**Kick-off: hull crawler with rope winch**

We are a start-up selling hull painting to shipyards. Two yards will try our hanging painting head this season, so we need two machines a year in users' hands. The product is a magnetic tracked crawler that climbs a ship's steel side and carries a rope winch. It serves as a movable anchor for the head.

**Work**
- Hoist and lower 15 kg, hanging cable included, over at least 8 m at 0.3 m/s or more.
- Climb a vertical wall at 0.15 m/s or more with that load.
- With the head hanging, turn from straight up to at least 75° towards one side.

**Wall**
- Painted steel, coating up to 0.25 mm, bulging across the crawler to a radius of 3 m, with weld seams up to 5 mm high.
- On flat plate, friction must hold three times the loaded weight.
- A snagged head must not pull the crawler off.
- Loss of power must release neither crawler nor load.

**Safety line**
- The yard's retracting fall arrester (EN 360) brakes with up to 6 kN. The crawler must take this at any working heading.

**Supply, given**
- 380 V three-phase, 16 A, from a ground cabinet that also holds the controls.
- One umbilical, 22 mm across, and a 6 mm air hose. Air to the head is switched on board.

**Limits**
- At most 1,000 mm long, 1,000 mm wide and 550 mm high off the plate, without trailing lines.
- At most 75 kg.
- Outdoors, with salt spray and paint mist.

**Money**
- Aim for €30,000 a machine in parts and shop work. Two a year will not pay for tooling. Wearing parts must be replaceable in the yard.

# The design

**What the wall asks**

The drives are sized for 85 kg on the wall, which is 834 N. The head pulls 15 × 9.81 = 147 N on the rope. The worst loads are a snagged rope, which peels the crawler off, and the fall arrester's 6 kN along or across the body.

**Decisions**

1. **Permanent magnets.** Electromagnets would drop the machine when power fails. Each shoe holds four 12 × 12 × 15 mm NdFeB blocks, with a steel backer closing the flux behind them. I estimate 190 N a shoe through 0.3 mm of paint. Nineteen shoes a track lie on the plate, so 38 × 190 N = 7.2 kN. Rubber pads stand 0.5 mm proud for grip, and no more, because gap costs pull.

2. **Shoes on bought chain.** A moulded track needs a tool that four tracks a year cannot pay for. Two C2040 chains a track, 25.4 mm pitch and 50 links each, carry shoes that unscrew singly. At the drive's 200 N m peak each chain carries 200 / 0.057 / 2 = 1.75 kN, against 2.6 kN allowed.

3. **Tracks that roll freely.** On a 3 m radius, a track 305 mm from the middle needs asin(305/3000) = 5.8° of roll. On a rigid frame one end of each 135 mm shoe would stand 14 mm off. A 5 mm seam under one end adds 2.1°. Three plain hinges a side give ±10°, and the lug's nose meets the fork's floor at each end. The magnets set the angle, so no motor is needed.

4. **Reducers inside the tracks.** Each servo ends 29 mm from the centreline. A 36 mm reducer between servo and side bar would make the two servos collide. The strain wave unit therefore sits inside the chain loop, with the sprocket cupped over it. Climbing asks 834 / 2 × 0.057 = 24 N m a track, and a turn on the spot about 70. The drive gives 1.27 × 100 × 0.72 = 91 N m. At 30 rpm, 14 teeth of 25.4 mm give 0.178 m/s.

5. **Lower guides that follow a seam.** Rigid guides would hold the chain straight over a weld. Each of three plastic rockers a track pitches ±12° and slides 8 mm in and 7 mm out. Hardened lips hook behind the chains and carry the peeling load. Polyurethane buffers make the three guides pull together. I estimate 450 N m of peeling resistance for both tracks, or 290 through 0.8 mm more paint, against 155 N m with a snagged rope.

6. **One layer of rope on the drum.** Stacked layers would change the rope's lever and so the force at which the coupling slips. The drum is 90 mm across. A belt-driven lead screw moves the carriage one rope width, 5 mm, a turn. The 32 working turns give 32 × π × 95 = 9.55 m, and three more always stay on. The load asks 8 N m with losses; motor and 40:1 gearbox give 45.

7. **The winch motor stands upright.** The gearbox plate ends 242 mm ahead of the middle and the servo is 200 mm long. In line, it would pass 442 mm before any gearbox is counted, and so crowd the safety line's eye, which stands there. A right-angle gearbox spends height instead: 134 + 152 + 201 = 487 mm.

8. **Two limits on a snagged rope.** A measuring roller between drum and carriage always sees the same 23° wrap, so its load pins read 2 sin 11.5° = 0.40 of the pull. The sensor stops hoisting and both tracks at 190 N. If that fails, the coupling slips at 13 N m, or 13 / 0.0475 = 274 N, even against a closed brake. The rope path itself is laid out for 850 N.

9. **The rope leaves over the right track.** At 207 mm it clears the shoes by about 10 mm at full roll. The nozzle swings 125°, which allows headings from 30° left to 85° right. A tilt sensor stops the turn there.

10. **An anchor apart from the cable mast.** A 30 mm square aluminium beam lies on the base plate, which runs out under it as a gusset. A 6 kN side pull acts 97 mm ahead of the front screw. Less the screw hole, this gives 582 N m × 15 mm / 65,000 mm⁴ = 134 MPa, against 240 at yield. Fall-arrest gear should bear twice the braking force without breaking. At 12 kN the beam's skin yields, at 268 MPa, but its whole section carries 6,000 mm³ × 240 MPa = 1,440 N m, against 1,164. The base plate is 15 mm thick: at 8 mm its sharpest notch would see 420 MPa, and 420 × 8 / 15 = 224. The mast carries the umbilical and takes no load from the safety line.

**Making two a year**

- Structure and shoes: 6061-T6, milled, turned or sawn from stock. No castings, because patterns would not pay.
- Shafts and drive sprockets: stainless 304, turned. The sprocket teeth are then milled.
- Chain guides: milled acetal, which runs dry. The lips are hardened stainless 420.
- Base plate, cover and box plate: laser-cut. The base plate's holes are then drilled, and those for dowels reamed, because a laser cuts 5 mm holes badly through 15 mm. Only the cover is bent.
- Junction box and lid: nylon powder printing, so posts and gland seats need no mould.
- Bought: three servos of one kind with drives and brakes built in, reducers, gearbox, chains, magnets, bearings, load pins and supply module.

**Cables**

- The umbilical is clamped on the mast in a rubber liner and ends in a two-lever plug.
- Both track cables are clipped above the left shoes. The right one first hangs in a 195 mm loop, ahead of the left servo, so that roll does not pull it.
- Mains, servo and bus plugs on the supply module differ in thread, so none fits another kind's socket.

**Assembly and service**

1. Dowel and screw the rails to the base plate. Each rail has one reamed hole and one slot, so the dowel pitch may scatter.
2. Build each track: reducer, adapter and servo on the inner bar, then sprocket, cross members, guides, hinges, idler and outer bar.
3. Load the shoes aside, close the chains and screw the shoes on. Back the tension screws off half a turn from taut, so the chain drapes over a seam.
4. Screw the tracks to the rails.
5. Build the winch between its end plates and set it on two dowels.
6. Add anchor beam, fairlead, electrics, cover and lines.

The cover lifts off with the junction box in place.

**Check against the brief**

- 15 kg payload: met by calculation. It asks 8 N m; the coupling slips at 13 and the motor gives 45.
- Rope: met, 9.55 m at 75 rpm × π × 95 mm = 0.37 m/s, against 8 m and 0.3 m/s.
- Climbing speed: met, 0.178 m/s against 0.15.
- Heading: met to the right, 85° against 75°. To the left it is only 30°; the crawler backs to go further.
- 3 m radius: roll met, about 8° needed of 10°, seam included. The pull there is to be tested.
- Paint and friction: to be tested. I estimate 4.3 kN, or 5.2 times the loaded weight.
- 5 mm seams: to be tested. On a 6 mm seam I estimate 0.9 kN of friction a track, against 0.62 kN asked of the right one by a snagged rope. This margin is thin; if the test shows less, the shoes need larger magnets.
- Snagged head: limits at 190 N and about 274 N; holding to be tested.
- Power loss: the permanent magnets need no power. Every servo has a brake, but its torque isn't given. The load asks 7 / 40 = 0.18 N m of the winch's and climbing 24 / 100 = 0.24 N m of each track's; the maker must confirm it.
- Safety line: to be proof-loaded at 12 kN, on a beam and a base plate that are scrapped afterwards. At 6 kN the beam has a factor of 1.8 to its yield. At 12 kN it bends for good, with a factor of 1.2 before it gives way. I estimate 224 MPa of 240 at the base plate's sharpest notch then. This margin is thin, because a stiffer plate may draw more of the pull. The notch must be worked out anew at 15 mm before release, and rounded wider if it passes 240.
- Size: met, 867 mm wide over the side eyes, about 850 long with shackle and air hose, 487 high, against 1,000, 1,000 and 550.
- Mass: to be weighed. The parts add up to about 69 kg, 3.1 of them in the base plate, and the drives allow for 70 kg unloaded. Both are under 75.
- Supply, umbilical and air: met; 1.3 kW from the 380 V line is 1,300 / (√3 × 380) = 2 A of active current, against 16. The gland takes 18 to 25 mm, and a valve on board switches the air.
- Weather: to be tested. Sealed bearings, O-rings on the reducers, stainless and black anodised parts serve it; shoes and winch plates are plain aluminium against stainless screws, and must be anodised too.
- Cost: not costed. Quotes and shop hours must be added up against the €30,000 before release. Stock material, bought chain, passive hinges, one servo type and no tooling serve it.
- Wearing parts: met. The shoes unscrew singly with their pads. The lower guides hang on pressed pins, and plain ones would need a bench. These have an M4 thread in one end: once the chains are open, a screw, a nut and a sleeve draw them out, and new ones in. The rear and middle hinge pins cannot be drawn in place, so a track comes off with its rail, by four screws from below.
- After every snag or stop at 190 N, the winch must be referenced anew, because the coupling may have slipped unnoticed.

design.py (build123d, millimetres) builds the pieces and their assembly, and ends with product, the parts list, where each made piece names the folder of its shop programs. Its other words: bodies: what moves as one, the first standing still; joins: how the copies of a body hold; joints: a tree, each at 0 in the pose drawn; holds_by: the pair that keeps a setting, or hand, or load; stops: copies that meet at the end of a range; couples: gears, screws, belts and cables; followers: pushed along until they touch; rolls: how it runs on the floor; springs: their two ends; cables: drawn only; order: each copy with the way it comes from, and how far; show: about six seconds of the product at work; along: threaded on before the wire is fixed; pushed: stays until it is moved on; bends: pressed aside as the other moves; carries: the load of its use; yearly: how many are made in a year; spec: the ratings, loads, sizes and flows of such a product; drives: what moves each axis; tools: tool points with their payload; unit: two parts of one bought reducer or screw. Part 1 of 4:

FILE: design.py
"""Magnetic tracked wall crawler with a rope winch. The steel plate is the floor; y points up the wall."""
from collections import defaultdict
from math import asin, atan2, cos, degrees, hypot, pi, radians, sin, sqrt, tan

from build123d import *


# ---------------------------------------------------------------- sizes
COARSE = {3: 0.5, 4: 0.7, 5: 0.8, 6: 1.0, 8: 1.25, 10: 1.5, 12: 1.75}
CLEAR = {3: 3.4, 4: 4.5, 5: 5.5, 6: 6.6, 8: 9.0, 10: 11.0}
SUNK = {3: 6.5, 4: 8.0, 5: 10.0, 6: 11.0, 8: 14.0, 10: 18.0}
COUNTERSUNK_HEAD = 2.24  # times the thread, ISO 10642
FIT, SEAT_PLAY, PRESS, LEAD_IN = 0.04, 0.1, 0.02, 0.5  # off a spigot; in a milled seat; off a bearing's seat (N7); chamfer at a bore
BEARINGS = {6004: (20, 27, 42, 12), 6804: (20, 23.8, 32, 7), 6000: (10, 15.1, 26, 8)}  # bore, inner ring, outside, width
JOURNAL = 0.01  # on a shaft under a bearing's inner ring (k6)
SEATS = {number: (round(outside - PRESS, 2), width) for number, (_, _, outside, width) in BEARINGS.items()}

# Chain C2040 with A1 tabs
PITCH, TEETH, SPAN = 25.4, 14, 18
ROLLER_D, LINK_H, LINK_T, CHAIN_W = 7.92, 12, 1.5, 7.95
TAB_H, TAB_X, TAB_W, TAB_REACH, TAB_NUT = 9.1, 12.7, 19.1, 19.3, 4.7
AXLES = SPAN * PITCH
APOTHEM, PITCH_R = PITCH / 2 / tan(pi / TEETH), PITCH / 2 / sin(pi / TEETH)
TIP_R, RIM_W, GAP_R, FLANK = 60.5, 7.2, 4.1, 25

# Magnet shoes
MAGNET, MAGNET_H, MAGNET_PITCH, MAGNETS, MAGNET_LIP = 12, 15, 14, 4, 0.5  # north and south face the plate in turn
SHOE_L, SHOE_W, SHOE_T = 135, 20, MAGNET_H + SEAT_PLAY + MAGNET_LIP
PAD_L, PAD_W, PAD_T, PAD_PROUD = 36.4, 12.6, 4, 0.5
CHAIN_SCREW_X, END_SCREW_X, POCKET_LEAD_IN = 36, 60, 0.4
BACKER_L, BACKER_W, BACKER_T = 132, 16, 3
PAD_X, PAD_FLOOR = (CHAIN_SCREW_X + END_SCREW_X) / 2, SHOE_T + PAD_PROUD - PAD_T
CHAIN_X = CHAIN_SCREW_X - TAB_X
RIM_IN, RIM_OUT = CHAIN_X - RIM_W / 2, CHAIN_X + RIM_W / 2

# Track units
TRACK_X = 305
AXLE_Z = APOTHEM + TAB_H + BACKER_T + SHOE_T + PAD_PROUD
BAR_IN, BAR_T, INNER_H, OUTER_H, HEAD_R, BAR_NOSE = 50, 10, 50, 40, 57, 30
BAR_OUT = BAR_IN + BAR_T
BOSS_T, BOSS_L, SEAT = 18, 32, 1.5
MID_Y, HINGE_PITCH = 5, 103
STATIONS = [MID_Y + k * HINGE_PITCH for k in (-1, 0, 1)]
CROSS_T, CROSS_W, CROSS_TOP, CROSS_GAP, CROSS_DOWEL_Z = 20, 56, 42, 22, 13
GUIDE_L, GUIDE_T, GUIDE_GROOVE, RAIL_W, RAIL_H = 80, 8, 2, 7, 11.5  # upper guides: 0.2 under the rollers
GUIDE_SCREW_X, GUIDE_SEAT_Z, COLLAR_T = 14.5, 6.5, 1.5
# Each lower guide is a rocker with two short lips, pinned to a sliding bar: it pitches and rises with the chains over a weld seam.
# Outward the bar bears on a buffer, so that the three guides of a track share the peeling load
FLOAT_IN, FLOAT_OUT, FLOAT_PITCH, PIVOT_DROP, PIVOT_D, PIVOT_L, PIVOT_WALL = 8, 7, 12, 53, 6, 28, 5
FLOAT_W, FLOAT_L, FLOAT_T, FLOAT_NOSE, FLOAT_TAPER, CHEEK_L, CHEEK_H = 29.6, 80, 11, 8, 2, 24, 19  # its flanks guide the chains with 0.4 of play
LIP_DROP, LIP_W, LIP_L, LIP_T, LIP_FLAT, LIP_RAMP = 11.4, 42, 9, 2, 4, 16  # the lip clears the backers by 0.3 and the link plates by 0.8
SKID_W, SKID_L, LIP_SCREW_X, LIP_ROOT_R = 28, 18, 8, 0.5
SKID_T = LIP_DROP - PIVOT_WALL + SEAT
FLANGE_T, SPRING_WIRE, SPRING_D, SPRING_COILS, SPRING_FREE, SPRING_SEAT = 1, 1.3, 15.6, 5, 32, 17  # 17 N as fitted
CROSS_FLOOR, CROSS_WINDOW, BUFFER_D, BUFFER_L, BAR_HEAD_T = 12, 16, 20, 14, 4
CROSS_UNDER = PIVOT_DROP - CHEEK_H - FLOAT_IN - FLANGE_T
SPRING_L, GUIDE_BAR_L = CHEEK_H + FLOAT_IN - PIVOT_WALL, PIVOT_DROP + CROSS_FLOOR + FLANGE_T + BUFFER_L
AXLE_D, AXLE_L, AXLE_FLATS, TAKE_UP = 20, 148, 16, 20
TENSION_Y, TENSION_L, TENSION_T, TENSION_SCREW_Z, TENSION_SINK = 186, 20, 14, 13, 6
BLOCK, BLOCK_T, BLOCK_CAP, BLOCK_SCREW, BLOCK_SINK, BLOCK_MARKS = 52, 18, 6, 40, 6, 17
SLEEVE_L, EYE_SHANK, TENSION_SCREW_L = 30, 40, 60

# Strain wave unit size 25: flange 107, pilots 86 and 67, 10 x M5 on 96, output 8 x M8 on 42
RED_D, RED_T, RED_BODY, RED_PILOT, RED_PCD, RED_SCREWS, RED_L = 107, 10, 86, 67, 96, 10, 36
OUT_PCD, OUT_SCREWS, OUT_PILOT, TRACK_RATIO = 42, 8, 20, 100
WEB_U, WEB_T, STUB_T = RED_L - BAR_IN, 6, 8
ADAPTER_D, ADAPTER_T, ADAPTER_PCD, ADAPTER_SINK, ADAPTER_SPIGOT = 92, 15, 78, 7.5, 5.5
# Four O-rings and the servo's shaft seal shut each reducer's grease in: squeezed 20 to 25%, in grooves filled to 78% at most
O_RINGS = {"Pilot seal": (68, 1.5), "Servo seal": (46, 2), "Output seal": (17, 1.5)}  # bore and cord
PILOT_RECESS_D, PILOT_RECESS_DEPTH = 71, 1.15
FACE_GROOVE_D, FACE_GROOVE_W, FACE_GROOVE_DEPTH = 50, 2.7, 1.5
STUB_PILOT_L, STUB_GROOVE_AT, STUB_GROOVE_W, STUB_GROOVE_D = 9, 3.5, 2, 17.6
# Servo flange: 58 square, pilot 40, 4 x M5 on 63, shaft 9
SERVO, SERVO_L, SERVO_FLANGE, SERVO_PILOT, SERVO_PCD, SERVO_SHAFT = 58, 200, 8, 40, 63, 9
SOCKET_AT, SOCKET_H, SOCKET_L, PLUG_L = 133, 17, 50, 45
SERVO_SHOULDER, SERVO_SHAFT_L, GENERATOR_WASHER_T = 3, 20, 3  # the shaft's end has an M3 thread, DIN 332
GENERATOR_SEAT = SERVO_SHAFT_L + 0.5 - ADAPTER_T - BAR_T
PLUGS = {"Hybrid plug": (14, 18), "Output plug": (16, 20), "Mains plug": (20, 24), "Bus plug": (12, 16)}  # thread and body: none fits another's socket

# Roll hinges
HINGE_X, HINGE_RISE, ROLL = 210, 12, 10
HINGE_Z = AXLE_Z + HINGE_RISE
PIN_D, BUSH_D, BUSH_L = 12, 14, 12
FORK_L, FORK_H, TONGUE_W, NOSE = 60, 30, 25, 20
FORK_GAP, FORK_BACK, FORK_UNDER = TONGUE_W + 2.4, TRACK_X - BAR_OUT + SEAT - HINGE_X, 6
FORK_FLOOR = NOSE * cos(radians(ROLL)) + FORK_H / 2 * sin(radians(ROLL))  # the lug's nose stops on it
LUG_L, LUG_H, LUG_T, LUG_STEP, LUG_REACH, LUG_SCREW_Y, LUG_SCREW_Z = 63, 52, 8, 13.5, 30, 21, 20.5
LUG_KEY_W, LUG_KEY_H, FORK_DOWEL_Y = 12, 2, 20  # these set the three hinges in one line

# Frame
BASE_Z, BASE_T, BASE_REAR, RAIL_T, RAIL_L, RAIL_TOP = 66, 15, -110, 10, 270, 122
RAIL_X = HINGE_X - LUG_REACH - RAIL_T / 2
RAIL_SCREWS, RAIL_DOWELS, DOWEL_D, DOWEL_L, DOWEL_UP = (-92, -40, 40, 92), (-60, 60), 5, 14, 6
# Each rail, and the winch as a whole, stands on two dowels: one in a reamed hole, the other in a slot that points at that hole
DOWEL_SLOT_W, DOWEL_SLOT_H, DOWEL_FLOAT = DOWEL_D + 0.06, DOWEL_UP + 3, 0.5  # for an ISO 2338 m6 pin; its room each way along the slot
MAST, MAST_Z, MAST_END, MAST_SEAT, SADDLE_Y = 24, 172, 445, 1.5, 420
MAST_PLAY = 0.4  # its seat takes the bar as it is extruded
UMBILICAL_D, SADDLE_H, SADDLE_SCREW = 22, 30, 19
LINER_D, LINER_L, LINER_MOUTH, SADDLE_BITE = 26, 44, 34, 1  # the saddle squeezes the sheath through a rubber liner
SADDLE_Z = MAST_Z + (MAST + LINER_D - SADDLE_BITE) / 2
BEAM, BEAM_END, BEAM_SCREWS, ANCHOR_SHANK = 30, 415, (190, 345), 24  # the safety line's beam lies on the base plate, under the mast
BEAM_Z = BASE_Z + BEAM / 2
GUSSET_TIP, GUSSET_RIGHT_X = 40, 50  # the base plate runs out under the beam as a gusset, which takes a fall across it
GUSSET_END = BEAM_SCREWS[1] + GUSSET_TIP / 2
CLIP_AT, CLIP_PITCH, BRACKET_W, BRACKET_T, BRACKET_SCREWS, HYBRID_D = (-241, 22), 22, 18, 4, (-157, -141), 11  # holds the track cables above the shoes
PLUG_HEADINGS = {"right": 160, "left": 140}  # the right socket is swivelled 20 degrees forward, so that its cable passes ahead of the left servo at any roll
LOOP_AT, LOOP_RISE = (-155, 192), 45  # that cable hangs in a service loop, 195 long from its plug, and rises into a clip behind the rear plate
STANDOFF_L, STANDOFF_FLATS, STANDOFF_STUD, STANDOFF_TAP = 75, 8, 8, 10  # carries that clip
LOOP_CLIP_W, LOOP_CLIP_T, LOOP_CLIP_REACH = 12, 1.5, 13  # P-clip DIN 3016
MODULE_X, MODULE_Y, MODULE_W, MODULE_L, MODULE_H, MODULE_SCREWS = 80, 230, 96, 112, 175, (72, 88)
MODULE_SOCKETS = [("Output plug", 33, 146), ("Bus plug", 33, 111), ("Output plug", 33, 76), ("Output plug", 33, 41), ("Mains plug", -5, 146)]

# Winch
REAR_Y, FRONT_Y, PLATE_T = -108, 150, 10
IN_REAR, IN_FRONT = REAR_Y + PLATE_T, FRONT_Y - PLATE_T
WINCH_Y, INSIDE = (REAR_Y + FRONT_Y) / 2, IN_FRONT - IN_REAR
LEFT_X, RIGHT_X, FOOT_SCREWS, FOOT_DOWEL_X = -163, 104, (-120, -45, 30), -30
FOOT_SLOT_DEPTH = (PLATE_T + DOWEL_D) / 2 + DOWEL_FLOAT
DRUM_X, DRUM_Z, WINCH_RATIO, ROPE_D = -84, 134, 40, 5
TURNS_IN, TURNS_OUT, DEAD_TURNS = 6, 26, 3  # 1.8 m of rope are out; three turns always stay on the drum
CARRIAGE_Y = WINCH_Y + (TURNS_OUT - TURNS_IN) / 2 * ROPE_D
DRUM_D, DRUM_WALL, DRUM_FLANGE, HUB_L, HUB_BOSS, HUB_T, HUB_GAP, HUB_SCREW_Z, HUB_SCREWS = 90, 4, 114, 30, 8, 5, 2, 22, 6
ROPE_END = CARRIAGE_Y - (TURNS_OUT + DEAD_TURNS) * ROPE_D - WINCH_Y
SHAFT_D, HUB_BORE, SHAFT_REAR, SHAFT_FRONT, END_PLAY, WASHER_T = 20, 22, -140, 190, 0.2, 4
KEY, KEY_L, KEY_SUNK, KEY_ROOM = 6, 25, 3.5, 2.8  # DIN 6885
SMALL_KEY, SMALL_KEY_L, SMALL_KEY_SEAT, SMALL_KEY_Y = 3, 14, 3.2, -119  # on the lead screw
TUBE_L = INSIDE - 2 * (HUB_GAP + HUB_BOSS + HUB_T)
COUPLING_Y, COUPLING_L, COUPLING_D, SET_SCREWS = 158, 70, 80, (16, 50)
KEY_SEATS = [(-124, SHAFT_D), (IN_REAR + HUB_GAP + HUB_L / 2, HUB_BORE), (IN_FRONT - HUB_GAP - HUB_L / 2, HUB_BORE), (COUPLING_Y + SET_SCREWS[0], SHAFT_D)]
BELT_PITCH, BELT_L, BELT_W, BELT_ANGLE, DRUM_TEETH, SCREW_TEETH = 5, 500, 15, 24, 50, 40  # HTD 5M
PULLEY_L, PULLEY_RIM, PULLEY_Y = 30, BELT_W + 4, SHAFT_REAR - 1  # stock pulleys
BELT_Y = PULLEY_Y + PULLEY_RIM / 2
BIG_R, SMALL_R = (n * BELT_PITCH / 2 / pi for n in (DRUM_TEETH, SCREW_TEETH))
FREE_BELT = BELT_L - pi * (BIG_R + SMALL_R)
CENTRES = (FREE_BELT + sqrt(FREE_BELT**2 - 8 * (BIG_R - SMALL_R) ** 2)) / 4
BELT_LEAN = degrees(asin((BIG_R - SMALL_R) / CENTRES))
SCREW_X, SCREW_Z = DRUM_X + CENTRES * cos(radians(BELT_ANGLE)), DRUM_Z + CENTRES * sin(radians(BELT_ANGLE))
LEAD, ROD_DROP, ROD_SUNK, CARRIAGE_T, CARRIAGE_L, NUT_D, NUT_PCD, NUT_T = 4, 50, 5, 20, 58, 24, 33, 6
SHELF_X, SHELF_W, SHELF_L, SHELF_T = 43, 20, 62, 13.5  # the carriage's two sheaves stand on it
BELL_D, BELL_WALL, BELL_L, BELL_FLOOR, BELL_PCD, BELL_RIM_PCD = 132, 10, 82, 6, 96, 120
WINDOW_W, WINDOW_L, WINDOW_AT = 68, 52, 40
GEAR_PLATE_T, GEAR_PILOT, GEAR_PCD, GEAR_FLANGE, GEAR_AT, GEAR_H = 10, 52, 80, 10, 58, 152
GEAR_RIB_SPAN, GEAR_RIB_L, GEAR_RIB_T, GEAR_RIB_AT = 88, 34, 16, 46
GUARD_R, GUARD_SMALL_R, GUARD_H, GUARD_WALL, GUARD_FLOOR, LID_T = 56, 50, 43, 8, 3, 3
GUARD_LEAN = degrees(asin((GUARD_R - GUARD_SMALL_R) / CENTRES))
GUARD_SCREWS = [(u, v) for u in (45, 104) for v in (-22, 22)]  # along and across the belt
SIGHT_AT, SIGHT_L, SIGHT_W, SIGHT_T, SIGHT_SCREW = 52, 36, 14, 2, 13
REAR_WINDOWS = [[(-136, 146), (-110, 163), (-110, 187), (-136, 170)], [(75, 164), (97, 164), (97, 195), (75, 195)]]  # on each side of the belt guard

# Cover and what stands on it
COVER_T, COVER_R, COVER_SLOPE, FLANGE_Z, TOP_Z, STEP_X, CREST_X, COVER_RIGHT = 2, 2, 40, 223, 259, -93, 58, 128
SLOPE_RUN = (TOP_Z - FLANGE_Z) / tan(radians(COVER_SLOPE))
LEFT_SCREW_X, REAR_SCREW_X, CREST_SCREW_X, RIGHT_SCREWS = -133, -107, -20, [(115, -89), (115, 133)]
COVER_TABS, COVER_TAB_W, COVER_TAB_H, COVER_TAB_PITCH, COVER_TAB_SCREW_Z, COVER_TAB_CHAMFER = (-58, 34.5), 40, 14, 30, 250, 1.5
TIE_T, LEFT_TIE, RIGHT_TIE, LEFT_TIE_SCREWS, RIGHT_TIE_SCREWS = 10, (LEFT_X, -127), (84, 124), (-157, -143), (89, 99)
RIGHT_TIE_T = 8  # the carriage's sheaves pass under it
TIE_Z, RIGHT_TIE_Z = FLANGE_Z - TIE_T / 2, FLANGE_Z - RIGHT_TIE_T / 2
BOX_X, BOX_Y, BOX_W, BOX_L, BOX_H, BOX_LID, BOX_WALL, BOX_THICK = -136, 33, 52, 154, 52, 8, 4, 6
BOX_POSTS, POST_R, BOX_BOSS_Z, BOX_LID_SINK = (42, 144), 6.5, 11, 4
BOX_SCREWS, BOX_SCREW_SINK = [(-9, y) for y in (-50, 5, 50)], 2  # from below, into blind inserts
GASKET_T, GROOVE_DEPTH, GROOVE_W = 3, 1.9, 3  # closed-cell EPDM, squeezed 37%
HAN_Y, HAN_Z, HAN_SCREWS, SIDE_GLAND_Y, SENSOR_GLAND_Y, END_GLAND_Z, BUS_GLAND_Z = -27, 29, (70, 32), 47, 24, 36, 16  # bulkhead size 6B: 70 x 32
BOARD_Y, BOARD_W, BOARD_L, BOARD_T, BOARD_HOLES = -35, 36, 60, 1.6, (28, 52)
STRIP_X, STRIP_Y, STRIP_W, STRIP_H, STRIP_HOLES, POLES, POLE_PITCH, POLE_X = 12, 24, 18, 14, 42, 5, 6.5, 5  # 21 clear of the side glands
BOARD_PLUGS = {"supply": (-4, 19), "cabinet": (11, 5), "sensor": (-11, 6), "tilt": (-11, -9), "valve": (0, -19)}
TILT_X, TILT_Y, TILT_W, TILT_L, TILT_H, TILT_HOLES, TILT_Z = -8, 28, 18, 34, 8, 22, 9
VALVE_Y, VALVE_W, VALVE_L, VALVE_H, VALVE_Z, VALVE_PORT, VALVE_SCREWS = -73, 18, 46, 55, 210, 12, (-76, -58)
EARTH_AT, TOOTHED_T, BIG_TOOTHED_T = (-150, 203), 0.6, 0.9  # the washers' teeth cut through the anodising

# Fairlead: the rope leaves 10 above the right track's shoes at the end of their roll
FAIR_X, FAIR_Y, FAIR_Z, FAIR_H, FAIR_L, FAIR_FLOOR, FAIR_BACK, FAIR_NOSE, ROPE_Z = 161, 1, 192, 30, 110, 6, 15, 46, 15
ROPE_LEVEL = FAIR_Z + ROPE_Z
FAIR_SCREWS = [(x, y) for x in (-9, 4) for y in (-49, 49)]
FOOT_W, FOOT_L, FOOT_H = 26, 14, 32
ROOF_T, ROOF_STEP, ROOF_STEP_X, ROOF_NOTCH_Y, ROOF_NOTCH_W, ROOF_SCREW = 6, 1, 15, 37, 8, (26, -30)
ROOF_SLOT_Y, ROOF_SLOT_L, ROOF_SLOT_W = -25, 16, 4
BRIDGE_Z, BRIDGE_T, BRIDGE_SCREWS, BRIDGE_IN, BRIDGE_OUT = FAIR_Z - FOOT_H, 12, (85, 98), 123, 128
SHEAVE_R, SHEAVE_Y, SHEAVE_D, SHEAVE_W, SHEAVE_LIP, SHEAVE_GROOVE = 20, 22, 43, 12, 1, 6  # the rope bends on eight times its diameter
CIRCLIP_D, CIRCLIP_T, CIRCLIP_GROOVE = 27.2, 1.2, 1.3  # DIN 472 for a bore of 26
POST_D, POST_L, POST_HEAD, POST_HEAD_T, COLLAR_L = 10, 28, 14, 2, 5
EIGHT_Y, EIGHT_T = 15.5, 3
EIGHT_SCREWS = [(0, -7), (0, 7), (-9, -25), (9, -25), (-9, 25), (9, 25)]
SENSOR_X, SENSOR_PLUG_Z, NOZZLE_D, NOZZLE_IN, NOZZLE_L = 29, 22, 12, 11, 12
SENSOR_BASE, SENSOR_SCREWS = 18, [(0, -5), (0, 5)]
LEAD_D, LEAD_DEPTH, LEAD_W, TWIN_LEAD_W, LEAD_X, LEAD_BEND, LEAD_FORK, LEAD_END = 2.5, 3, 4, 6, 108, 10, 6, 22  # grooves for the sensor's two leads
SWING, SWING_X, ARM_L, ARM_T, ARM_W, ARM_BORE, ARM_PLAY = 125, 17, 31, 3.2, 18, 13.1, 0.1  # the nozzle swings about the rear sheave and follows the rope
# The measuring roller lies on two load pins between drum and carriage, where the rope's wrap never changes
GAUGE_X, GAUGE_Z, GAUGE_D, GAUGE_BORE = -30, ROPE_LEVEL - SHEAVE_R, 2 * SHEAVE_R - ROPE_D, 22
GAUGE_WRAP = degrees(atan2(GAUGE_Z - DRUM_Z, GAUGE_X - DRUM_X) - asin(((DRUM_D + ROPE_D) / 2 - SHEAVE_R) / hypot(GAUGE_Z - DRUM_Z, GAUGE_X - DRUM_X)))
CELL_D, CELL_L, CELL_PILOT, CELL_PILOT_L, CELL_FLANGE_T, CELL_SCREWS, CELL_SOCKET_Z, CELL_PLUG_L = 22, 26, 12, 3, 4, [(-16.5, 0), (16.5, 0)], 13, 28
GAUGE_L = INSIDE - 2 * (CELL_L + END_PLAY)
CLEVIS_W, CLEVIS_L, CLEVIS_H, CLEVIS_HOLE, CLEVIS_GAP, CLEVIS_PIN_D, CLEVIS_PIN_L = 24, 56, 22, 17, 11, 10, 40
CLEVIS_FREE = (CLEVIS_PIN_L - CLEVIS_W) / 2  # on each side, for a cheek of the load's fork

UP = (Align.CENTER, Align.CENTER, Align.MIN)
DOWN = (Align.CENTER, Align.CENTER, Align.MAX)
X, Y, Z = Vector(1, 0, 0), Vector(0, 1, 0), Vector(0, 0, 1)


# ---------------------------------------------------------------- features
def at(origin, z=Z, x=None):
    """A place whose own z points along z."""
    z = Vector(z)
    return Location(Plane(origin, x or (Y if abs(z.X) > 0.99 else Y.cross(z) if abs(z.Y) < 0.99 else X), z))


def polar(radius, angle):
    return radius * cos(radians(angle)), radius * sin(radians(angle))


def ring(pcd, count, start=0):
    return [polar(pcd / 2, start + 360 * k / count) for k in range(count)]


def grid(dx, dy):
    return [(a * dx / 2, b * dy / 2) for a in (-1, 1) for b in (-1, 1)]


def on(z, points):
    return [Location((x, y, z)) for x, y in points]


def chamfered(corners):
    """A turned outline (r, z); a third number chamfers that corner."""
    points = []
    for k, corner in enumerate(corners):
        here = Vector(corner[:2])
        if len(corner) == 2:
            points.append(corner)
        for other in (corners[k - 1], corners[(k + 1) % len(corners)])[: 2 * (len(corner) - 2)]:
            points.append(tuple(here + (Vector(other[:2]) - here).normalized() * corner[2])[:2])
    return points


def half_section(corners):
    with BuildSketch(Plane.XZ, mode=Mode.PRIVATE) as half:
        Polygon(*chamfered(corners), align=None)
    return half.sketch


def drilled(places, d, depth):
    with Locations(*places):
        Cylinder(d / 2, depth, align=DOWN, mode=Mode.SUBTRACT)


def tapped(places, d, depth, blind=True):
    """A coarse thread; a blind one is drilled three pitches deeper."""
    drilled(places, d, depth)
    if blind:
        drilled(places, d - COARSE[d], depth + 3 * COARSE[d])


def counterbored(places, d, sink, depth):
    drilled(places, SUNK[d], sink)
    drilled(places, CLEAR[d], depth)


def bored(places, d, depth):
    """A seat with its lead-in."""
    drilled(places, d, depth)
    with Locations(*places):
        Cone(d / 2 - LEAD_IN, d / 2 + LEAD_IN, 2 * LEAD_IN, align=DOWN, mode=Mode.SUBTRACT)


def end_washer(screw, d, thickness):
    return [(CLEAR[screw] / 2, 0), (d / 2, 0, 0.3), (d / 2, thickness, LEAD_IN), (CLEAR[screw] / 2, thickness)]


def countersunk(places, d, across):
    with Locations(*places):
        Cone(d / 2, across / 2, (across - d) / 2, align=DOWN, mode=Mode.SUBTRACT)


def keyway(bore, width, room, z0, z1):
    with Locations((0, 0, z0)):
        Box(width, bore / 2 + room, z1 - z0, align=(Align.CENTER, Align.MIN, Align.MIN), mode=Mode.SUBTRACT)


# ---------------------------------------------------------------- track: shoes
def magnet_places():
    return [(k - (MAGNETS - 1) / 2) * MAGNET_PITCH for k in range(MAGNETS)]


def make_shoe():
    with BuildPart() as shoe:
        with BuildSketch():
            RectangleRounded(SHOE_L, SHOE_W, 2)
        extrude(amount=SHOE_T)
        chamfer(shoe.faces().sort_by(Axis.Z)[-1].edges(), 0.5)
        with BuildSketch():  # the magnets go in from the back, behind a lip
            with Locations(*[(x, 0) for x in magnet_places()]):
                RectangleRounded(MAGNET + 0.2, MAGNET + 4.6, 2.2)
        extrude(amount=SHOE_T - MAGNET_LIP, mode=Mode.SUBTRACT)
        chamfer([edge for mouth in shoe.faces().sort_by(Axis.Z)[0].inner_wires() for edge in mouth.edges()], POCKET_LEAD_IN)
        with BuildSketch():
            with Locations(*[(x, 0) for x in magnet_places()]):
                RectangleRounded(9, 11, 2.2)
        extrude(amount=SHOE_T, mode=Mode.SUBTRACT)
        with BuildSketch(Plane.XY.offset(PAD_FLOOR)):
            with GridLocations(2 * PAD_X, 0, 2, 1):
                RectangleRounded(PAD_L + 0.2, PAD_W + 0.2, 3.2)
        extrude(amount=PAD_T, mode=Mode.SUBTRACT)
        drilled(on(SHOE_T, [(s * CHAIN_SCREW_X, 0) for s in (-1, 1)]), CLEAR[4], SHOE_T)
        drilled(on(SHOE_T, [(s * END_SCREW_X, 0) for s in (-1, 1)]), CLEAR[3], SHOE_T)
        drilled([at((s * PAD_X, SHOE_W / 2, PAD_FLOOR / 2), Y) for s in (-1, 1)], 2.5, SHOE_W)
    return shoe.part


def make_flux_backer():
    with BuildPart() as backer:
        with BuildSketch():
            RectangleRounded(BACKER_L, BACKER_W, 2)
        extrude(amount=BACKER_T)
        drilled(on(BACKER_T, [(s * CHAIN_SCREW_X, 0) for s in (-1, 1)]), CLEAR[4], BACKER_T)
        tapped(on(BACKER_T, [(s * END_SCREW_X, 0) for s in (-1, 1)]), 3, BACKER_T, blind=False)
    return backer.part


def make_grip_pad():
    with BuildPart() as pad:
        with BuildSketch():
            RectangleRounded(PAD_L, PAD_W, 3.2)
            with GridLocations(END_SCREW_X - CHAIN_SCREW_X, 0, 2, 1):
                Circle(SUNK[4] / 2, mode=Mode.SUBTRACT)
        extrude(amount=PAD_T)
    return pad.part


def make_magnet():
    with BuildPart() as magnet:
        Box(MAGNET, MAGNET, MAGNET_H, align=UP)
    return magnet.part


def link_runs():
    """The middle of each link, z outward: the two straight runs, and the links on the wheels one by one."""
    runs = []
    for half in (Rot(0, 0, 0), Rot(180, 0, 0)):
        runs.append([half * Pos(0, (k - SPAN / 2) * PITCH, APOTHEM) for k in range(SPAN + 1)])
        runs += [[half * Pos(0, AXLES / 2, 0) * Rot(-360 * k / TEETH, 0, 0) * Pos(0, 0, APOTHEM)] for k in range(1, TEETH // 2)]
    return runs


LINKS = [link for run in link_runs() for link in run]


def make_link(outer):
    inside = CHAIN_W / 2 + outer * (LINK_T + 0.1)
    with BuildPart() as link:
        with BuildSketch(Plane.YZ.offset(inside), Plane.YZ.offset(-inside - LINK_T)):
            SlotCenterToCenter(PITCH, LINK_H)
        extrude(amount=LINK_T)
        with Locations(at((0, PITCH / 2, 0), X), at((0, -PITCH / 2, 0), X)):
            Cylinder(*((2, 2 * (inside + LINK_T) + 2) if outer else (ROLLER_D / 2, CHAIN_W)))
        with Locations((inside, 0, TAB_H)):
            Box(LINK_T, TAB_W, TAB_H, align=(Align.MIN, Align.CENTER, Align.MAX))
            Box(TAB_REACH - inside, TAB_W, LINK_T, align=(Align.MIN, Align.CENTER, Align.MAX))
        with Locations((TAB_X, 0, TAB_H)):
            Box(7, 7, TAB_NUT, align=DOWN)
        tapped([Pos(TAB_X, 0, TAB_H)], 4, TAB_NUT, blind=False)
    return link.part


def make_chain():
    links = [make_link(False), make_link(True)]
    with BuildPart() as chain:
        add([place * links[k % 2] for k, place in enumerate(LINKS)])
    return chain.part


# ---------------------------------------------------------------- track: frame
def bar_end(z):
    """The take-up slot and the tension block's threads, alike in both bars."""
    with BuildSketch(mode=Mode.PRIVATE) as slot:
        with Locations((AXLES / 2, 0)):
            SlotOverall(AXLE_D + TAKE_UP + 7, AXLE_FLATS + SEAT_PLAY)
    extrude(slot.sketch, amount=z, mode=Mode.SUBTRACT)
    tapped(on(z, [(TENSION_Y, s * TENSION_SCREW_Z) for s in (-1, 1)]), 5, z, blind=False)


def make_inner_bar():
    with BuildPart() as bar:
        with BuildSketch() as outline:
            with Locations((-AXLES / 2, 0)):
                Circle(HEAD_R)
                Rectangle(AXLES + BAR_NOSE, INNER_H, align=(Align.MIN, Align.CENTER))
            fillet(outline.vertices().filter_by(lambda v: abs(abs(v.Y) - INNER_H / 2) < 0.01), 15)
        extrude(amount=BAR_T)
        with Locations(*[(y, 0, BAR_T) for y in STATIONS]):  # seats of the cross members
            Box(CROSS_T + SEAT_PLAY, INNER_H, SEAT, align=DOWN, mode=Mode.SUBTRACT)
        with Locations(*[(y, 0, 0) for y in STATIONS]):  # seats of the forks
            Box(FORK_L + SEAT_PLAY, INNER_H, SEAT, align=UP, mode=Mode.SUBTRACT)
        drilled(on(BAR_T, [(y, s * HINGE_RISE) for y in STATIONS for s in (-1, 1)]), CLEAR[8], BAR_T)
        dowels = [(y, 0) for y in STATIONS] + [(y + FORK_DOWEL_Y, s * HINGE_RISE) for y in STATIONS for s in (-1, 1)]
        drilled(on(BAR_T, dowels), DOWEL_D, BAR_T)  # of the cross members and the forks
        with Locations((-AXLES / 2, 0, 0)):
            faces = [Pos(0, 0, BAR_T), Rot(180, 0, 0)]
            drilled(faces, PILOT_RECESS_D, PILOT_RECESS_DEPTH)  # for the O-rings of reducer and adapter
            bored([face * Pos(0, 0, -PILOT_RECESS_DEPTH) for face in faces], RED_PILOT, BAR_T)
            tapped(on(BAR_T, ring(RED_PCD, RED_SCREWS, 9) + ring(ADAPTER_PCD, 4)), 5, BAR_T, blind=False)
        bar_end(BAR_T)
    return bar.part


def make_outer_bar():
    with BuildPart() as bar:
        with BuildSketch() as outline:
            with Locations((-AXLES / 2, 0)):
                RectangleRounded(BLOCK + 4, BLOCK + 4, 4)
                Rectangle(AXLES + BAR_NOSE, OUTER_H, align=(Align.MIN, Align.CENTER))
            fillet(outline.vertices().filter_by(lambda v: abs(abs(v.Y) - OUTER_H / 2) < 0.01 and v.X < 0), 3.5)
            fillet(outline.vertices().group_by(Axis.X)[-1], 15)
        extrude(amount=BOSS_T)
        edges = [-AXLES / 2 + BLOCK / 2 + 2, *[y + s * BOSS_L / 2 for y in STATIONS for s in (-1, 1)], AXLES]
        for y0, y1 in zip(edges[::2], edges[1::2]):
            with Locations((y0, 0, BAR_T)):
                Box(y1 - y0, 2 * BLOCK, BOSS_T, align=(Align.MIN, Align.CENTER, Align.MIN), mode=Mode.SUBTRACT)
        with Locations(*[(y, 0, 0) for y in STATIONS]):  # seats of the cross members
            Box(CROSS_T + SEAT_PLAY, OUTER_H, SEAT, align=UP, mode=Mode.SUBTRACT)
        counterbored(on(BOSS_T, [(y, 0) for y in STATIONS[::2]]), 10, 10, BOSS_T)
        drilled([Pos(MID_Y, 0, BOSS_T)], CLEAR[10], BOSS_T)
        drilled([at((y, s * CROSS_DOWEL_Z, SEAT), -Z) for y in STATIONS[::2] for s in (-1, 1)], DOWEL_D, DOWEL_UP + 3)
        with Locations((-AXLES / 2, 0, BOSS_T)):
            drilled([Location()], BEARINGS[6004][2] + 2, BOSS_T)  # the bar comes off over the bearing
            tapped(on(0, grid(BLOCK_SCREW, BLOCK_SCREW)), 4, 10)
        bar_end(BAR_T)
    return bar.part


def make_cross_member():
    half = BAR_IN + SEAT
    with BuildPart() as member:
        with BuildSketch() as outline:
            Polygon((-half, -CROSS_UNDER), (half - 10, -CROSS_UNDER), (half, -OUTER_H / 2), (half, OUTER_H / 2), (-half, OUTER_H / 2), align=None)
            Rectangle(CROSS_W, CROSS_TOP, align=(Align.CENTER, Align.MIN))
            fillet(outline.vertices().filter_by(lambda v: abs(v.X) < half - 1 and 0 < v.Y < CROSS_TOP - 1), 6.5)
            with Locations((0, CROSS_FLOOR)):  # room for the buffer and the guide bar's head
                RectangleRounded(CROSS_GAP + 10, CROSS_WINDOW, 4.2, align=(Align.CENTER, Align.MIN), mode=Mode.SUBTRACT)
                Rectangle(CROSS_GAP, CROSS_TOP, align=(Align.CENTER, Align.MIN), mode=Mode.SUBTRACT)
        extrude(amount=CROSS_T / 2, both=True)
        bored([at((0, CROSS_FLOOR, 0), Y), at((0, -CROSS_UNDER, 0), -Y)], BUSH_D, CROSS_FLOOR + CROSS_UNDER)
        tapped([at((-half, s * HINGE_RISE, 0), -X) for s in (-1, 1)], 8, 16)
        tapped([at((half, 0, 0), X)], 10, 26)
        drilled([at((-half, 0, 0), -X), at((half, CROSS_DOWEL_Z, 0), X)], DOWEL_D, DOWEL_L - DOWEL_UP + 2)
        tapped([at((s * GUIDE_SCREW_X, CROSS_TOP, 0), Y) for s in (-1, 1)], 4, 9)
    return member.part


def make_chain_guide():
    with BuildPart() as guide:
        Box(CROSS_W, GUIDE_L, GUIDE_T, align=UP)
        with GridLocations(2 * CHAIN_X, 0, 2, 1):
            Box(RAIL_W, GUIDE_L, RAIL_H, align=UP)
        chamfer(guide.edges().filter_by(Axis.X).group_by(Axis.Z)[-1], 2)
        Box(CROSS_W, CROSS_T + SEAT_PLAY, GUIDE_GROOVE, align=UP, mode=Mode.SUBTRACT)
        seats = on(GUIDE_T, [(s * GUIDE_SCREW_X, 0) for s in (-1, 1)])
        drilled(seats, 10, GUIDE_T - GUIDE_SEAT_Z + COLLAR_T)
        drilled(seats, 7, GUIDE_T)
    return guide.part


GUIDE_SLEEVE = [(CLEAR[4] / 2, GUIDE_GROOVE), (3.45, GUIDE_GROOVE, 0.3), (3.45, GUIDE_SEAT_Z - COLLAR_T), (4.75, GUIDE_SEAT_Z - COLLAR_T), (4.75, GUIDE_SEAT_Z, 0.3), (CLEAR[4] / 2, GUIDE_SEAT_Z)]


def make_guide_sleeve():  # keeps the screw's load off the plastic
    with BuildPart() as sleeve:
        revolve(half_section(GUIDE_SLEEVE), Axis.Z)
    return sleeve.part


def both_ends(half):
    """A side view from the corners of its one half."""
    return half + [(-y, z) for y, z in reversed(half)]


def make_floating_guide():  # about its pivot
    slot = 2 * ((PIN_D - FIT) / 2 / cos(radians(FLOAT_PITCH)) + PIVOT_WALL * tan(radians(FLOAT_PITCH)))  # its ends stop on the bar
    top, side = FLOAT_T - PIVOT_WALL, [(FLOAT_W / 2 - FLOAT_TAPER, -FLOAT_L / 2), (FLOAT_W / 2, FLOAT_NOSE - FLOAT_L / 2)]
    with BuildPart() as guide:
        with BuildSketch(Plane.XY.offset(-PIVOT_WALL)):
            Polygon(*both_ends(side + [(x, -y) for x, y in reversed(side)]), align=None)
        extrude(amount=FLOAT_T)
        Box(FLOAT_W, CHEEK_L, CHEEK_H, align=UP)
        with BuildSketch(Plane.XY.offset(PIVOT_WALL)):  # the spring stands between the cheeks
            SlotCenterToCenter(CHEEK_L, SPRING_SEAT, rotation=90)
        extrude(amount=CHEEK_H, mode=Mode.SUBTRACT)
        with BuildSketch():
            RectangleRounded(PIN_D + END_PLAY, slot, 3.2)
        extrude(amount=PIVOT_WALL, both=True, mode=Mode.SUBTRACT)
        with Locations(*[(0, s * PITCH, -PIVOT_WALL) for s in (-1, 1)]):
            Box(FLOAT_W, SKID_L + SEAT_PLAY, SEAT, align=UP, mode=Mode.SUBTRACT)
        drilled(on(top, grid(2 * LIP_SCREW_X, 2 * PITCH)), CLEAR[4], FLOAT_T)
        drilled([at((FLOAT_W / 2, 0, 0), X)], PIVOT_D + SEAT_PLAY, FLOAT_W)
    return guide.part


def make_guide_lip():  # its wings hook behind both chains and pass a link that slopes by 16 degrees; its sole climbs onto the backers
    sole, wing = ((length - LIP_FLAT) / 2 * tan(radians(LIP_RAMP)) for length in (SKID_L, LIP_L))
    with BuildPart() as lip:
        with BuildSketch(Plane.YZ):
            Polygon(*both_ends([(LIP_FLAT / 2, 0), (SKID_L / 2, sole), (SKID_L / 2, SKID_T)]), align=None)
        extrude(amount=SKID_W / 2, both=True)
        with BuildSketch(Plane.YZ):
            Polygon(*both_ends([(LIP_FLAT / 2, 0), (LIP_L / 2, wing), (LIP_L / 2, LIP_T - wing), (LIP_FLAT / 2, LIP_T)]), align=None)
        extrude(amount=LIP_W / 2, both=True)
        fillet(lip.edges().filter_by(lambda e: abs(abs(e.center().X) - SKID_W / 2) < 0.01 and abs(e.center().Y) <= LIP_L / 2 and wing < e.center().Z <= LIP_T), LIP_ROOT_R)
        tapped(on(SKID_T, [(s * LIP_SCREW_X, 0) for s in (-1, 1)]), 4, SKID_T, blind=False)
    return lip.part

GUIDE_BAR = [(0, -PIVOT_WALL), ((PIN_D - FIT) / 2, -PIVOT_WALL, LEAD_IN), ((PIN_D - FIT) / 2, GUIDE_BAR_L), (BUFFER_D / 2, GUIDE_BAR_L, 0.3),
             (BUFFER_D / 2, GUIDE_BAR_L + BAR_HEAD_T, LEAD_IN), (0, GUIDE_BAR_L + BAR_HEAD_T)]


def make_guide_bar():
    with BuildPart() as bar:
        revolve(half_section(GUIDE_BAR), Axis.Z)
        drilled([at((0, PIN_D / 2, 0), Y)], PIVOT_D, PIN_D)
    return bar.part


def make_guide_spring():
    with BuildPart() as spring:
        Cylinder(SPRING_D / 2, SPRING_L, align=UP)
        drilled([Pos(0, 0, SPRING_L)], SPRING_D - 2 * SPRING_WIRE, SPRING_L)
    return spring.part


def make_tension_block():
    with BuildPart() as block:
        with BuildSketch():
            RectangleRounded(TENSION_L, OUTER_H, 1.5)
        extrude(amount=TENSION_T)
        counterbored(on(TENSION_T, [(0, s * TENSION_SCREW_Z) for s in (-1, 1)]), 5, TENSION_SINK, TENSION_T)
        tapped([at((TENSION_L / 2, 0, TENSION_T / 2), X)], 6, TENSION_L, blind=False)
    return block.part


def make_bearing_block():  # has no pilot: it is centred by its bearing, and screwed tight where it then lies
    *_, outside, width = BEARINGS[6004]
    with BuildPart() as block:
        with BuildSketch():
            RectangleRounded(BLOCK, BLOCK, 2)
        extrude(amount=BLOCK_T)
        Cylinder(22, BLOCK_T + BLOCK_CAP, align=UP)
        chamfer(block.edges().group_by(Axis.Z)[-1], 2)
        bored([Rot(180, 0, 0)], outside, width + 2.5)  # H7: the outer ring floats
        drilled([Rot(180, 0, 0)], 34, width + 4)
        drilled([Pos(0, 0, BLOCK_T + BLOCK_CAP)], AXLE_D + 1, BLOCK_T)
        counterbored(on(BLOCK_T + BLOCK_CAP, grid(BLOCK_SCREW, BLOCK_SCREW)), 4, BLOCK_CAP + BLOCK_SINK, BLOCK_T + BLOCK_CAP)
        drilled([at((k * BLOCK_MARKS, BLOCK / 2, 7), Y) for k in (-1, 0, 1)], 6, 2)
    return block.part


EYE_SLEEVE = [(5.25, 0, LEAD_IN), (12.5, 0, LEAD_IN), (12.5, SLEEVE_L, LEAD_IN), (5.25, SLEEVE_L, LEAD_IN)]


def make_eye_sleeve():
    with BuildPart() as sleeve:
        revolve(half_section(EYE_SLEEVE), Axis.Z)
    return sleeve.part


# ---------------------------------------------------------------- track: drive and idler
def tooth_gaps():
    """Roller seats with straight flanks, through both rims."""
    x, y = polar(GAP_R, 90 + FLANK)
    dx, dy = polar(12, FLANK)
    with BuildSketch(mode=Mode.PRIVATE) as gaps:
        with PolarLocations(PITCH_R, TEETH):
            Circle(GAP_R)
            Polygon((x, -y), (x + dx, -y - dy), (x + dx, y + dy), (x, y), align=None)
    extrude(gaps.sketch, amount=RIM_OUT, both=True, mode=Mode.SUBTRACT)


def twin_rims(waist):
    return [(TIP_R, -RIM_OUT, 1), (TIP_R, -RIM_IN, 1), (waist, -RIM_IN), (waist, RIM_IN), (TIP_R, RIM_IN, 1), (TIP_R, RIM_OUT, 1)]


CUP_R = RED_BODY / 2 + 1.5
DRIVE_SPROCKET = [(OUT_PILOT / 2, WEB_U, LEAD_IN), (CUP_R, WEB_U), (CUP_R, -RIM_OUT, LEAD_IN), *twin_rims(CUP_R + 3),
                  (CUP_R, RIM_OUT, LEAD_IN), (CUP_R, WEB_U + WEB_T), (OUT_PILOT / 2, WEB_U + WEB_T, LEAD_IN)]  # cupped over the reducer


def make_drive_sprocket():
    with BuildPart() as sprocket:
        revolve(half_section(DRIVE_SPROCKET), Axis.Z)
        tooth_gaps()
        drilled(on(WEB_U + WEB_T, ring(OUT_PCD, OUT_SCREWS)), CLEAR[8], WEB_T)
    return sprocket.part


STUB_U, STUB_SHOULDER = WEB_U + WEB_T, BAR_IN + BOSS_T + 2
STUB_END = BAR_IN + BOSS_T + BLOCK_T + BLOCK_CAP + 2 - STUB_U
STUB_R, STUB_GROOVE_Z = (OUT_PILOT - FIT) / 2, -WEB_T - STUB_GROOVE_AT
STUB_GROOVE = [(STUB_R, STUB_GROOVE_Z - STUB_GROOVE_W), (STUB_GROOVE_D / 2, STUB_GROOVE_Z - STUB_GROOVE_W), (STUB_GROOVE_D / 2, STUB_GROOVE_Z), (STUB_R, STUB_GROOVE_Z)]  # its O-ring plugs the output's bore
STUB_AXLE = [(0, -WEB_T - STUB_PILOT_L), (STUB_R, -WEB_T - STUB_PILOT_L, LEAD_IN), *STUB_GROOVE, (STUB_R, 0), (29, 0, LEAD_IN), (29, STUB_T, LEAD_IN), (12, STUB_T, 1),
             (12, STUB_SHOULDER - STUB_U), ((AXLE_D + JOURNAL) / 2, STUB_SHOULDER - STUB_U), ((AXLE_D + JOURNAL) / 2, STUB_END, 1), (0, STUB_END)]


def make_stub_axle():
    with BuildPart() as axle:
        revolve(half_section(STUB_AXLE), Axis.Z)
        drilled(on(STUB_T, ring(OUT_PCD, OUT_SCREWS)), CLEAR[8], STUB_T)
    return axle.part


MOTOR_ADAPTER = [(SERVO_PILOT / 2, -ADAPTER_T, LEAD_IN), (ADAPTER_D / 2, -ADAPTER_T, 1), (ADAPTER_D / 2, 0, LEAD_IN), ((RED_PILOT - FIT) / 2, 0),
                 ((RED_PILOT - FIT) / 2, ADAPTER_SPIGOT, LEAD_IN), (SERVO_PILOT / 2, ADAPTER_SPIGOT, LEAD_IN)]


def make_motor_adapter():
    with BuildPart() as adapter:
        revolve(half_section(MOTOR_ADAPTER), Axis.Z)
        with BuildSketch(Plane.XY.offset(-ADAPTER_T)):  # for the O-ring under the servo's flange
            Circle(FACE_GROOVE_D / 2)
            Circle(FACE_GROOVE_D / 2 - FACE_GROOVE_W, mode=Mode.SUBTRACT)
        extrude(amount=FACE_GROOVE_DEPTH, mode=Mode.SUBTRACT)
        counterbored([at((x, y, -ADAPTER_T), -Z) for x, y in ring(ADAPTER_PCD, 4)], 5, ADAPTER_SINK, ADAPTER_T)
        tapped([at((x, y, -ADAPTER_T), -Z) for x, y in ring(SERVO_PCD, 4, 45)], 5, 9.5)
    return adapter.part


GENERATOR_WASHER = end_washer(3, 14, GENERATOR_WASHER_T)  # holds the wave generator on the servo's shaft


def make_generator_washer():
    with BuildPart() as washer:
        revolve(half_section(GENERATOR_WASHER), Axis.Z)
    return washer.part


SPACER_L = 25.25  # three spacers and two bearings fill the room between the bars
IDLER_SEAT, IDLER_R = SPACER_L / 2, SEATS[6004][0] / 2
IDLER_SPROCKET = [(17, -IDLER_SEAT), (IDLER_R, -IDLER_SEAT), (IDLER_R, -RIM_OUT, LEAD_IN), *twin_rims(27), (IDLER_R, RIM_OUT, LEAD_IN), (IDLER_R, IDLER_SEAT), (17, IDLER_SEAT)]


def make_idler_sprocket():
    with BuildPart() as idler:
        revolve(half_section(IDLER_SPROCKET), Axis.Z)
        tooth_gaps()
        for s in (-1, 1):
            drilled([at((x, y, s * RIM_OUT), Z * s) for x, y in ring(78, TEETH // 2, 90 / TEETH)], 16, RIM_W)
    return idler.part


IDLER_AXLE = [(0, -AXLE_L / 2), ((AXLE_D - FIT / 2) / 2, -AXLE_L / 2, 1), ((AXLE_D - FIT / 2) / 2, AXLE_L / 2, 1), (0, AXLE_L / 2)]


def make_idler_axle():
    with BuildPart() as axle:
        revolve(half_section(IDLER_AXLE), Axis.Z)
        with Locations(*[(0, a * (AXLE_FLATS + AXLE_D) / 2, b * (BAR_IN - END_PLAY + AXLE_L / 4)) for a in (-1, 1) for b in (-1, 1)]):
            Box(AXLE_D, AXLE_D, AXLE_L / 2, mode=Mode.SUBTRACT)
    return axle.part


IDLER_SPACER = [(10.1, 0, 0.3), (13, 0, 0.3), (13, SPACER_L, 0.3), (10.1, SPACER_L, 0.3)]


def make_idler_spacer():
    with BuildPart() as spacer:
        revolve(half_section(IDLER_SPACER), Axis.Z)
    return spacer.part


# ---------------------------------------------------------------- roll hinges and frame
def make_hinge_fork():
    with BuildPart() as fork:
        with BuildSketch():
            Circle(FORK_H / 2)
            Rectangle(FORK_BACK, FORK_H, align=(Align.MIN, Align.CENTER))
        extrude(amount=FORK_L / 2, both=True)
        with Locations((FORK_FLOOR, 0, 0)):
            Box(FORK_L, FORK_H, FORK_GAP, align=(Align.MAX, Align.CENTER, Align.CENTER), mode=Mode.SUBTRACT)
        bored([at((0, 0, s * FORK_L / 2), Z * s) for s in (-1, 1)], PIN_D, FORK_L / 2)
        counterbored([at((FORK_FLOOR, 0, 0), -X)], 8, FORK_BACK - FORK_FLOOR - FORK_UNDER, FORK_BACK)
        drilled([at((FORK_BACK, 0, FORK_DOWEL_Y), X)], DOWEL_D, DOWEL_UP + 3)
    return fork.part


LUG_SCREWS = [(k * LUG_SCREW_Y, s * LUG_SCREW_Z) for k in (-1, 0, 1) for s in (-1, 1)]


def make_hinge_lug():
    with BuildPart() as lug:
        with Locations((-LUG_REACH, 0, 0)):
            Box(LUG_T, LUG_H, LUG_L, align=(Align.MIN, Align.CENTER, Align.CENTER))
            fillet(lug.edges().filter_by(Axis.X), 2)
            Box(LUG_STEP, FORK_H, LUG_L, align=(Align.MIN, Align.CENTER, Align.CENTER))
            Box(LUG_REACH + NOSE, FORK_H, TONGUE_W, align=(Align.MIN, Align.CENTER, Align.CENTER))
            Box(LUG_KEY_H, LUG_KEY_W - FIT, LUG_L, align=(Align.MAX, Align.CENTER, Align.CENTER))
        chamfer(lug.faces().sort_by(Axis.X)[0].edges(), LEAD_IN)
        for s in (-1, 1):
            bored([at((0, 0, s * TONGUE_W / 2), Z * s)], BUSH_D, TONGUE_W)
        tapped([at((-LUG_REACH, up, along), -X) for along, up in LUG_SCREWS], 5, LUG_T, blind=False)
    return lug.part


def make_frame_rail():
    with BuildPart() as rail:
        with BuildSketch() as outline:
            Rectangle(RAIL_L, RAIL_TOP - BASE_Z, align=(Align.CENTER, Align.MIN))
            fillet(outline.vertices(), 2)
        extrude(amount=RAIL_T / 2, both=True)
        with Locations((0, HINGE_Z - BASE_Z, RAIL_T / 2)):  # one groove for the keys of all three lugs
            Box(RAIL_L, LUG_KEY_W, LUG_KEY_H + 0.5, align=DOWN, mode=Mode.SUBTRACT)
        drilled(on(RAIL_T / 2, [(y - MID_Y + along, HINGE_Z - BASE_Z + up) for y in STATIONS for along, up in LUG_SCREWS]), CLEAR[5], RAIL_T)
        tapped([at((y, 0, 0), -Y) for y in RAIL_SCREWS], 5, 14)
        hole, slot = (at((y, 0, 0), -Y) for y in RAIL_DOWELS)
        drilled([hole], DOWEL_D, DOWEL_UP + 3)
        with BuildSketch(Plane(slot)):
            SlotCenterToCenter(2 * DOWEL_FLOAT, DOWEL_SLOT_W)
        extrude(amount=-DOWEL_SLOT_H, mode=Mode.SUBTRACT)
        chamfer(rail.edges(Select.LAST).group_by(Axis.Y)[0], LEAD_IN)
    return rail.part


PLATE_MIDDLES = (REAR_Y + PLATE_T / 2, FRONT_Y - PLATE_T / 2)
BASE_SCREWS = {"rail": [(s * RAIL_X, MID_Y + y) for s in (-1, 1) for y in RAIL_SCREWS], "rear": [(x, PLATE_MIDDLES[0]) for x in FOOT_SCREWS],
               "front": [(x, PLATE_MIDDLES[1]) for x in FOOT_SCREWS], "module": [(MODULE_X + x, MODULE_Y + y) for x, y in grid(*MODULE_SCREWS)]}
BASE_DOWELS = [(s * RAIL_X, MID_Y + y) for s in (-1, 1) for y in RAIL_DOWELS] + [(FOOT_DOWEL_X, y) for y in PLATE_MIDDLES]


def make_base_plate():
    side, nose = RAIL_X + RAIL_T / 2, MODULE_Y + MODULE_L / 2
    tip, right = GUSSET_TIP / 2, MODULE_X + MODULE_W / 2
    with BuildPart() as plate:
        with BuildSketch() as outline:
            Polygon((-side, -98), (-135, -98), (-128, BASE_REAR - 2), (118, BASE_REAR - 2), (130, -98), (side, -98), (side, 138), (right - 20, 138), (right - 20, 170), (right, 170),
                    (right, nose), (GUSSET_RIGHT_X, nose), (tip, GUSSET_END), (-tip, GUSSET_END), (-142, 138), (-side, 138), align=None)
            Polygon((70, -18), (150, -63), (150, 100), (70, 100), align=None, mode=Mode.SUBTRACT)
            Polygon((-150, -75), (45, -75), (45, 115), (-150, 115), align=None, mode=Mode.SUBTRACT)
            with Locations((MODULE_X, MODULE_Y)):
                Rectangle(50, 70, mode=Mode.SUBTRACT)
            fillet(outline.vertices(), 5)
        extrude(amount=BASE_T)
        drilled(on(BASE_T, sum(BASE_SCREWS.values(), [])), CLEAR[5], BASE_T)
        drilled(on(BASE_T, BASE_DOWELS), DOWEL_D, BASE_T)
        drilled(on(BASE_T, [(0, y) for y in BEAM_SCREWS]), CLEAR[10], BASE_T)
    return plate.part


def make_mast():
    length = MAST_END - FRONT_Y
    with BuildPart() as mast:
        with Locations((0, -MAST_SEAT, 0)):
            Box(MAST, length + MAST_SEAT, MAST, align=(Align.CENTER, Align.MIN, Align.CENTER))
        tapped([at((0, -MAST_SEAT, 0), -Y)], 10, 20)
        tapped(on(MAST / 2, [(0, SADDLE_Y - FRONT_Y + s * SADDLE_SCREW) for s in (-1, 1)]), 5, 11)
    return mast.part


def make_anchor_beam():  # takes a fall at any heading into the base plate and the front plate
    length = BEAM_END - FRONT_Y
    with BuildPart() as beam:
        Box(BEAM, length, BEAM, align=(Align.CENTER, Align.MIN, Align.CENTER))
        tapped([at((0, 0, 0), -Y)], 10, 22)
        tapped([at((0, length, 0), Y)], 12, ANCHOR_SHANK + 3)
        tapped([at((0, y - FRONT_Y, -BEAM / 2), -Z) for y in BEAM_SCREWS], 10, BEAM, blind=False)
    return beam.part


def make_cable_bracket():
    left, right = CLIP_AT[0] - CLIP_PITCH / 2 - HYBRID_D / 2 - 2, BRACKET_SCREWS[1] + 6
    with BuildPart() as bracket:
        with BuildSketch():
            with Locations(((left + right) / 2, 0)):
                RectangleRounded(right - left, BRACKET_W, 4)
        extrude(amount=BRACKET_T)
        drilled(on(BRACKET_T, [(x, 0) for x in BRACKET_SCREWS]), CLEAR[4], BRACKET_T)
        tapped([Pos(CLIP_AT[0], 0, BRACKET_T)], 4, BRACKET_T, blind=False)
    return bracket.part


def make_cable_saddle():
    with BuildPart() as saddle:
        with BuildSketch() as outline:
            Rectangle(2 * SADDLE_SCREW + 12, SADDLE_H, align=(Align.CENTER, Align.MIN))
            fillet(outline.vertices().group_by(Axis.Y)[-1], 1.5)
            SlotOverall(2 * (LINER_D - SADDLE_BITE), LINER_D, rotation=90, mode=Mode.SUBTRACT)
        extrude(amount=MAST / 2, both=True)
        drilled([at((s * SADDLE_SCREW, SADDLE_H, 0), Y) for s in (-1, 1)], CLEAR[5], SADDLE_H)
    return saddle.part


# ---------------------------------------------------------------- winch
def along_belt(points):
    """From along and across the belt to the end plates' x and height."""
    (a, b) = polar(1, BELT_ANGLE)
    return [(DRUM_X + u * a - v * b, DRUM_Z + u * b + v * a) for u, v in points]


TIE_SCREWS = [(x, TIE_Z) for x in LEFT_TIE_SCREWS] + [(x, RIGHT_TIE_Z) for x in RIGHT_TIE_SCREWS]
TAB_SCREWS = [(x + s * COVER_TAB_PITCH / 2, COVER_TAB_SCREW_Z) for x in COVER_TABS for s in (-1, 1)]
BRIDGE_ENDS = [(x, BRIDGE_Z - BRIDGE_T / 2) for x in BRIDGE_SCREWS]
CELL_HOLES = [(GAUGE_X + x, GAUGE_Z + z) for u, _ in CELL_SCREWS for x, z in [polar(u, GAUGE_WRAP / 2)]]  # they turn each load pin toward the rope's force


def end_plate(inner, flange_screws):
    """What both end plates share; inner is the plane of the face toward the drum."""
    with BuildSketch(mode=Mode.PRIVATE) as outline:
        Polygon((-130, BASE_Z), (40, BASE_Z), (RIGHT_X, BASE_Z + RIGHT_X - 40), (RIGHT_X, FLANGE_Z), (CREST_X - 2 + SLOPE_RUN, FLANGE_Z), (CREST_X - 2, TOP_Z), (STEP_X + 3, TOP_Z),
                (STEP_X + 3, FLANGE_Z), (LEFT_X, FLANGE_Z), (LEFT_X, BASE_Z - LEFT_X - 130), align=None)
        fillet(outline.vertices().filter_by(lambda v: v.Y > FLANGE_Z - 1 and LEFT_X + 1 < v.X < RIGHT_X - 1), 5.5)
    extrude(outline.sketch, amount=PLATE_T)
    face = lambda x, z: at((x, z, inner.origin.Z), inner.z_dir)
    with BuildSketch(Plane.XY.offset(inner.origin.Z), mode=Mode.PRIVATE) as pockets:
        with Locations((-30, 222)):
            RectangleRounded(92, 42, 8)
        with Locations((2, 114)):
            RectangleRounded(52, 36, 8)
        with Locations((SCREW_X + SHELF_X, ROPE_LEVEL - 1)):  # the carriage's sheave runs into this one
            RectangleRounded(32, 16, 4.2)
    extrude(pockets.sketch, amount=6, dir=-inner.z_dir, mode=Mode.SUBTRACT)
    bored([face(SCREW_X, SCREW_Z)], *SEATS[6000])
    drilled([face(SCREW_X, SCREW_Z)], 20, PLATE_T)
    bored([face(SCREW_X, SCREW_Z - ROD_DROP)], PIN_D, ROD_SUNK + 0.2)
    bored([face(GAUGE_X, GAUGE_Z)], CELL_PILOT, CELL_PILOT_L + 0.5)
    tapped(on(PLATE_T, CELL_HOLES), 4, PLATE_T, blind=False)
    drilled(on(PLATE_T, TIE_SCREWS), CLEAR[4], PLATE_T)
    drilled(on(PLATE_T, BRIDGE_ENDS), CLEAR[6], PLATE_T)
    tapped([at((x, BASE_Z, PLATE_T / 2), -Y) for x in FOOT_SCREWS], 5, 14)
    tapped([at((x, z, PLATE_T / 2), Y) for x, z in [(x, FLANGE_Z) for x in flange_screws] + [(CREST_SCREW_X, TOP_Z)]], 4, 9.5)
    return face
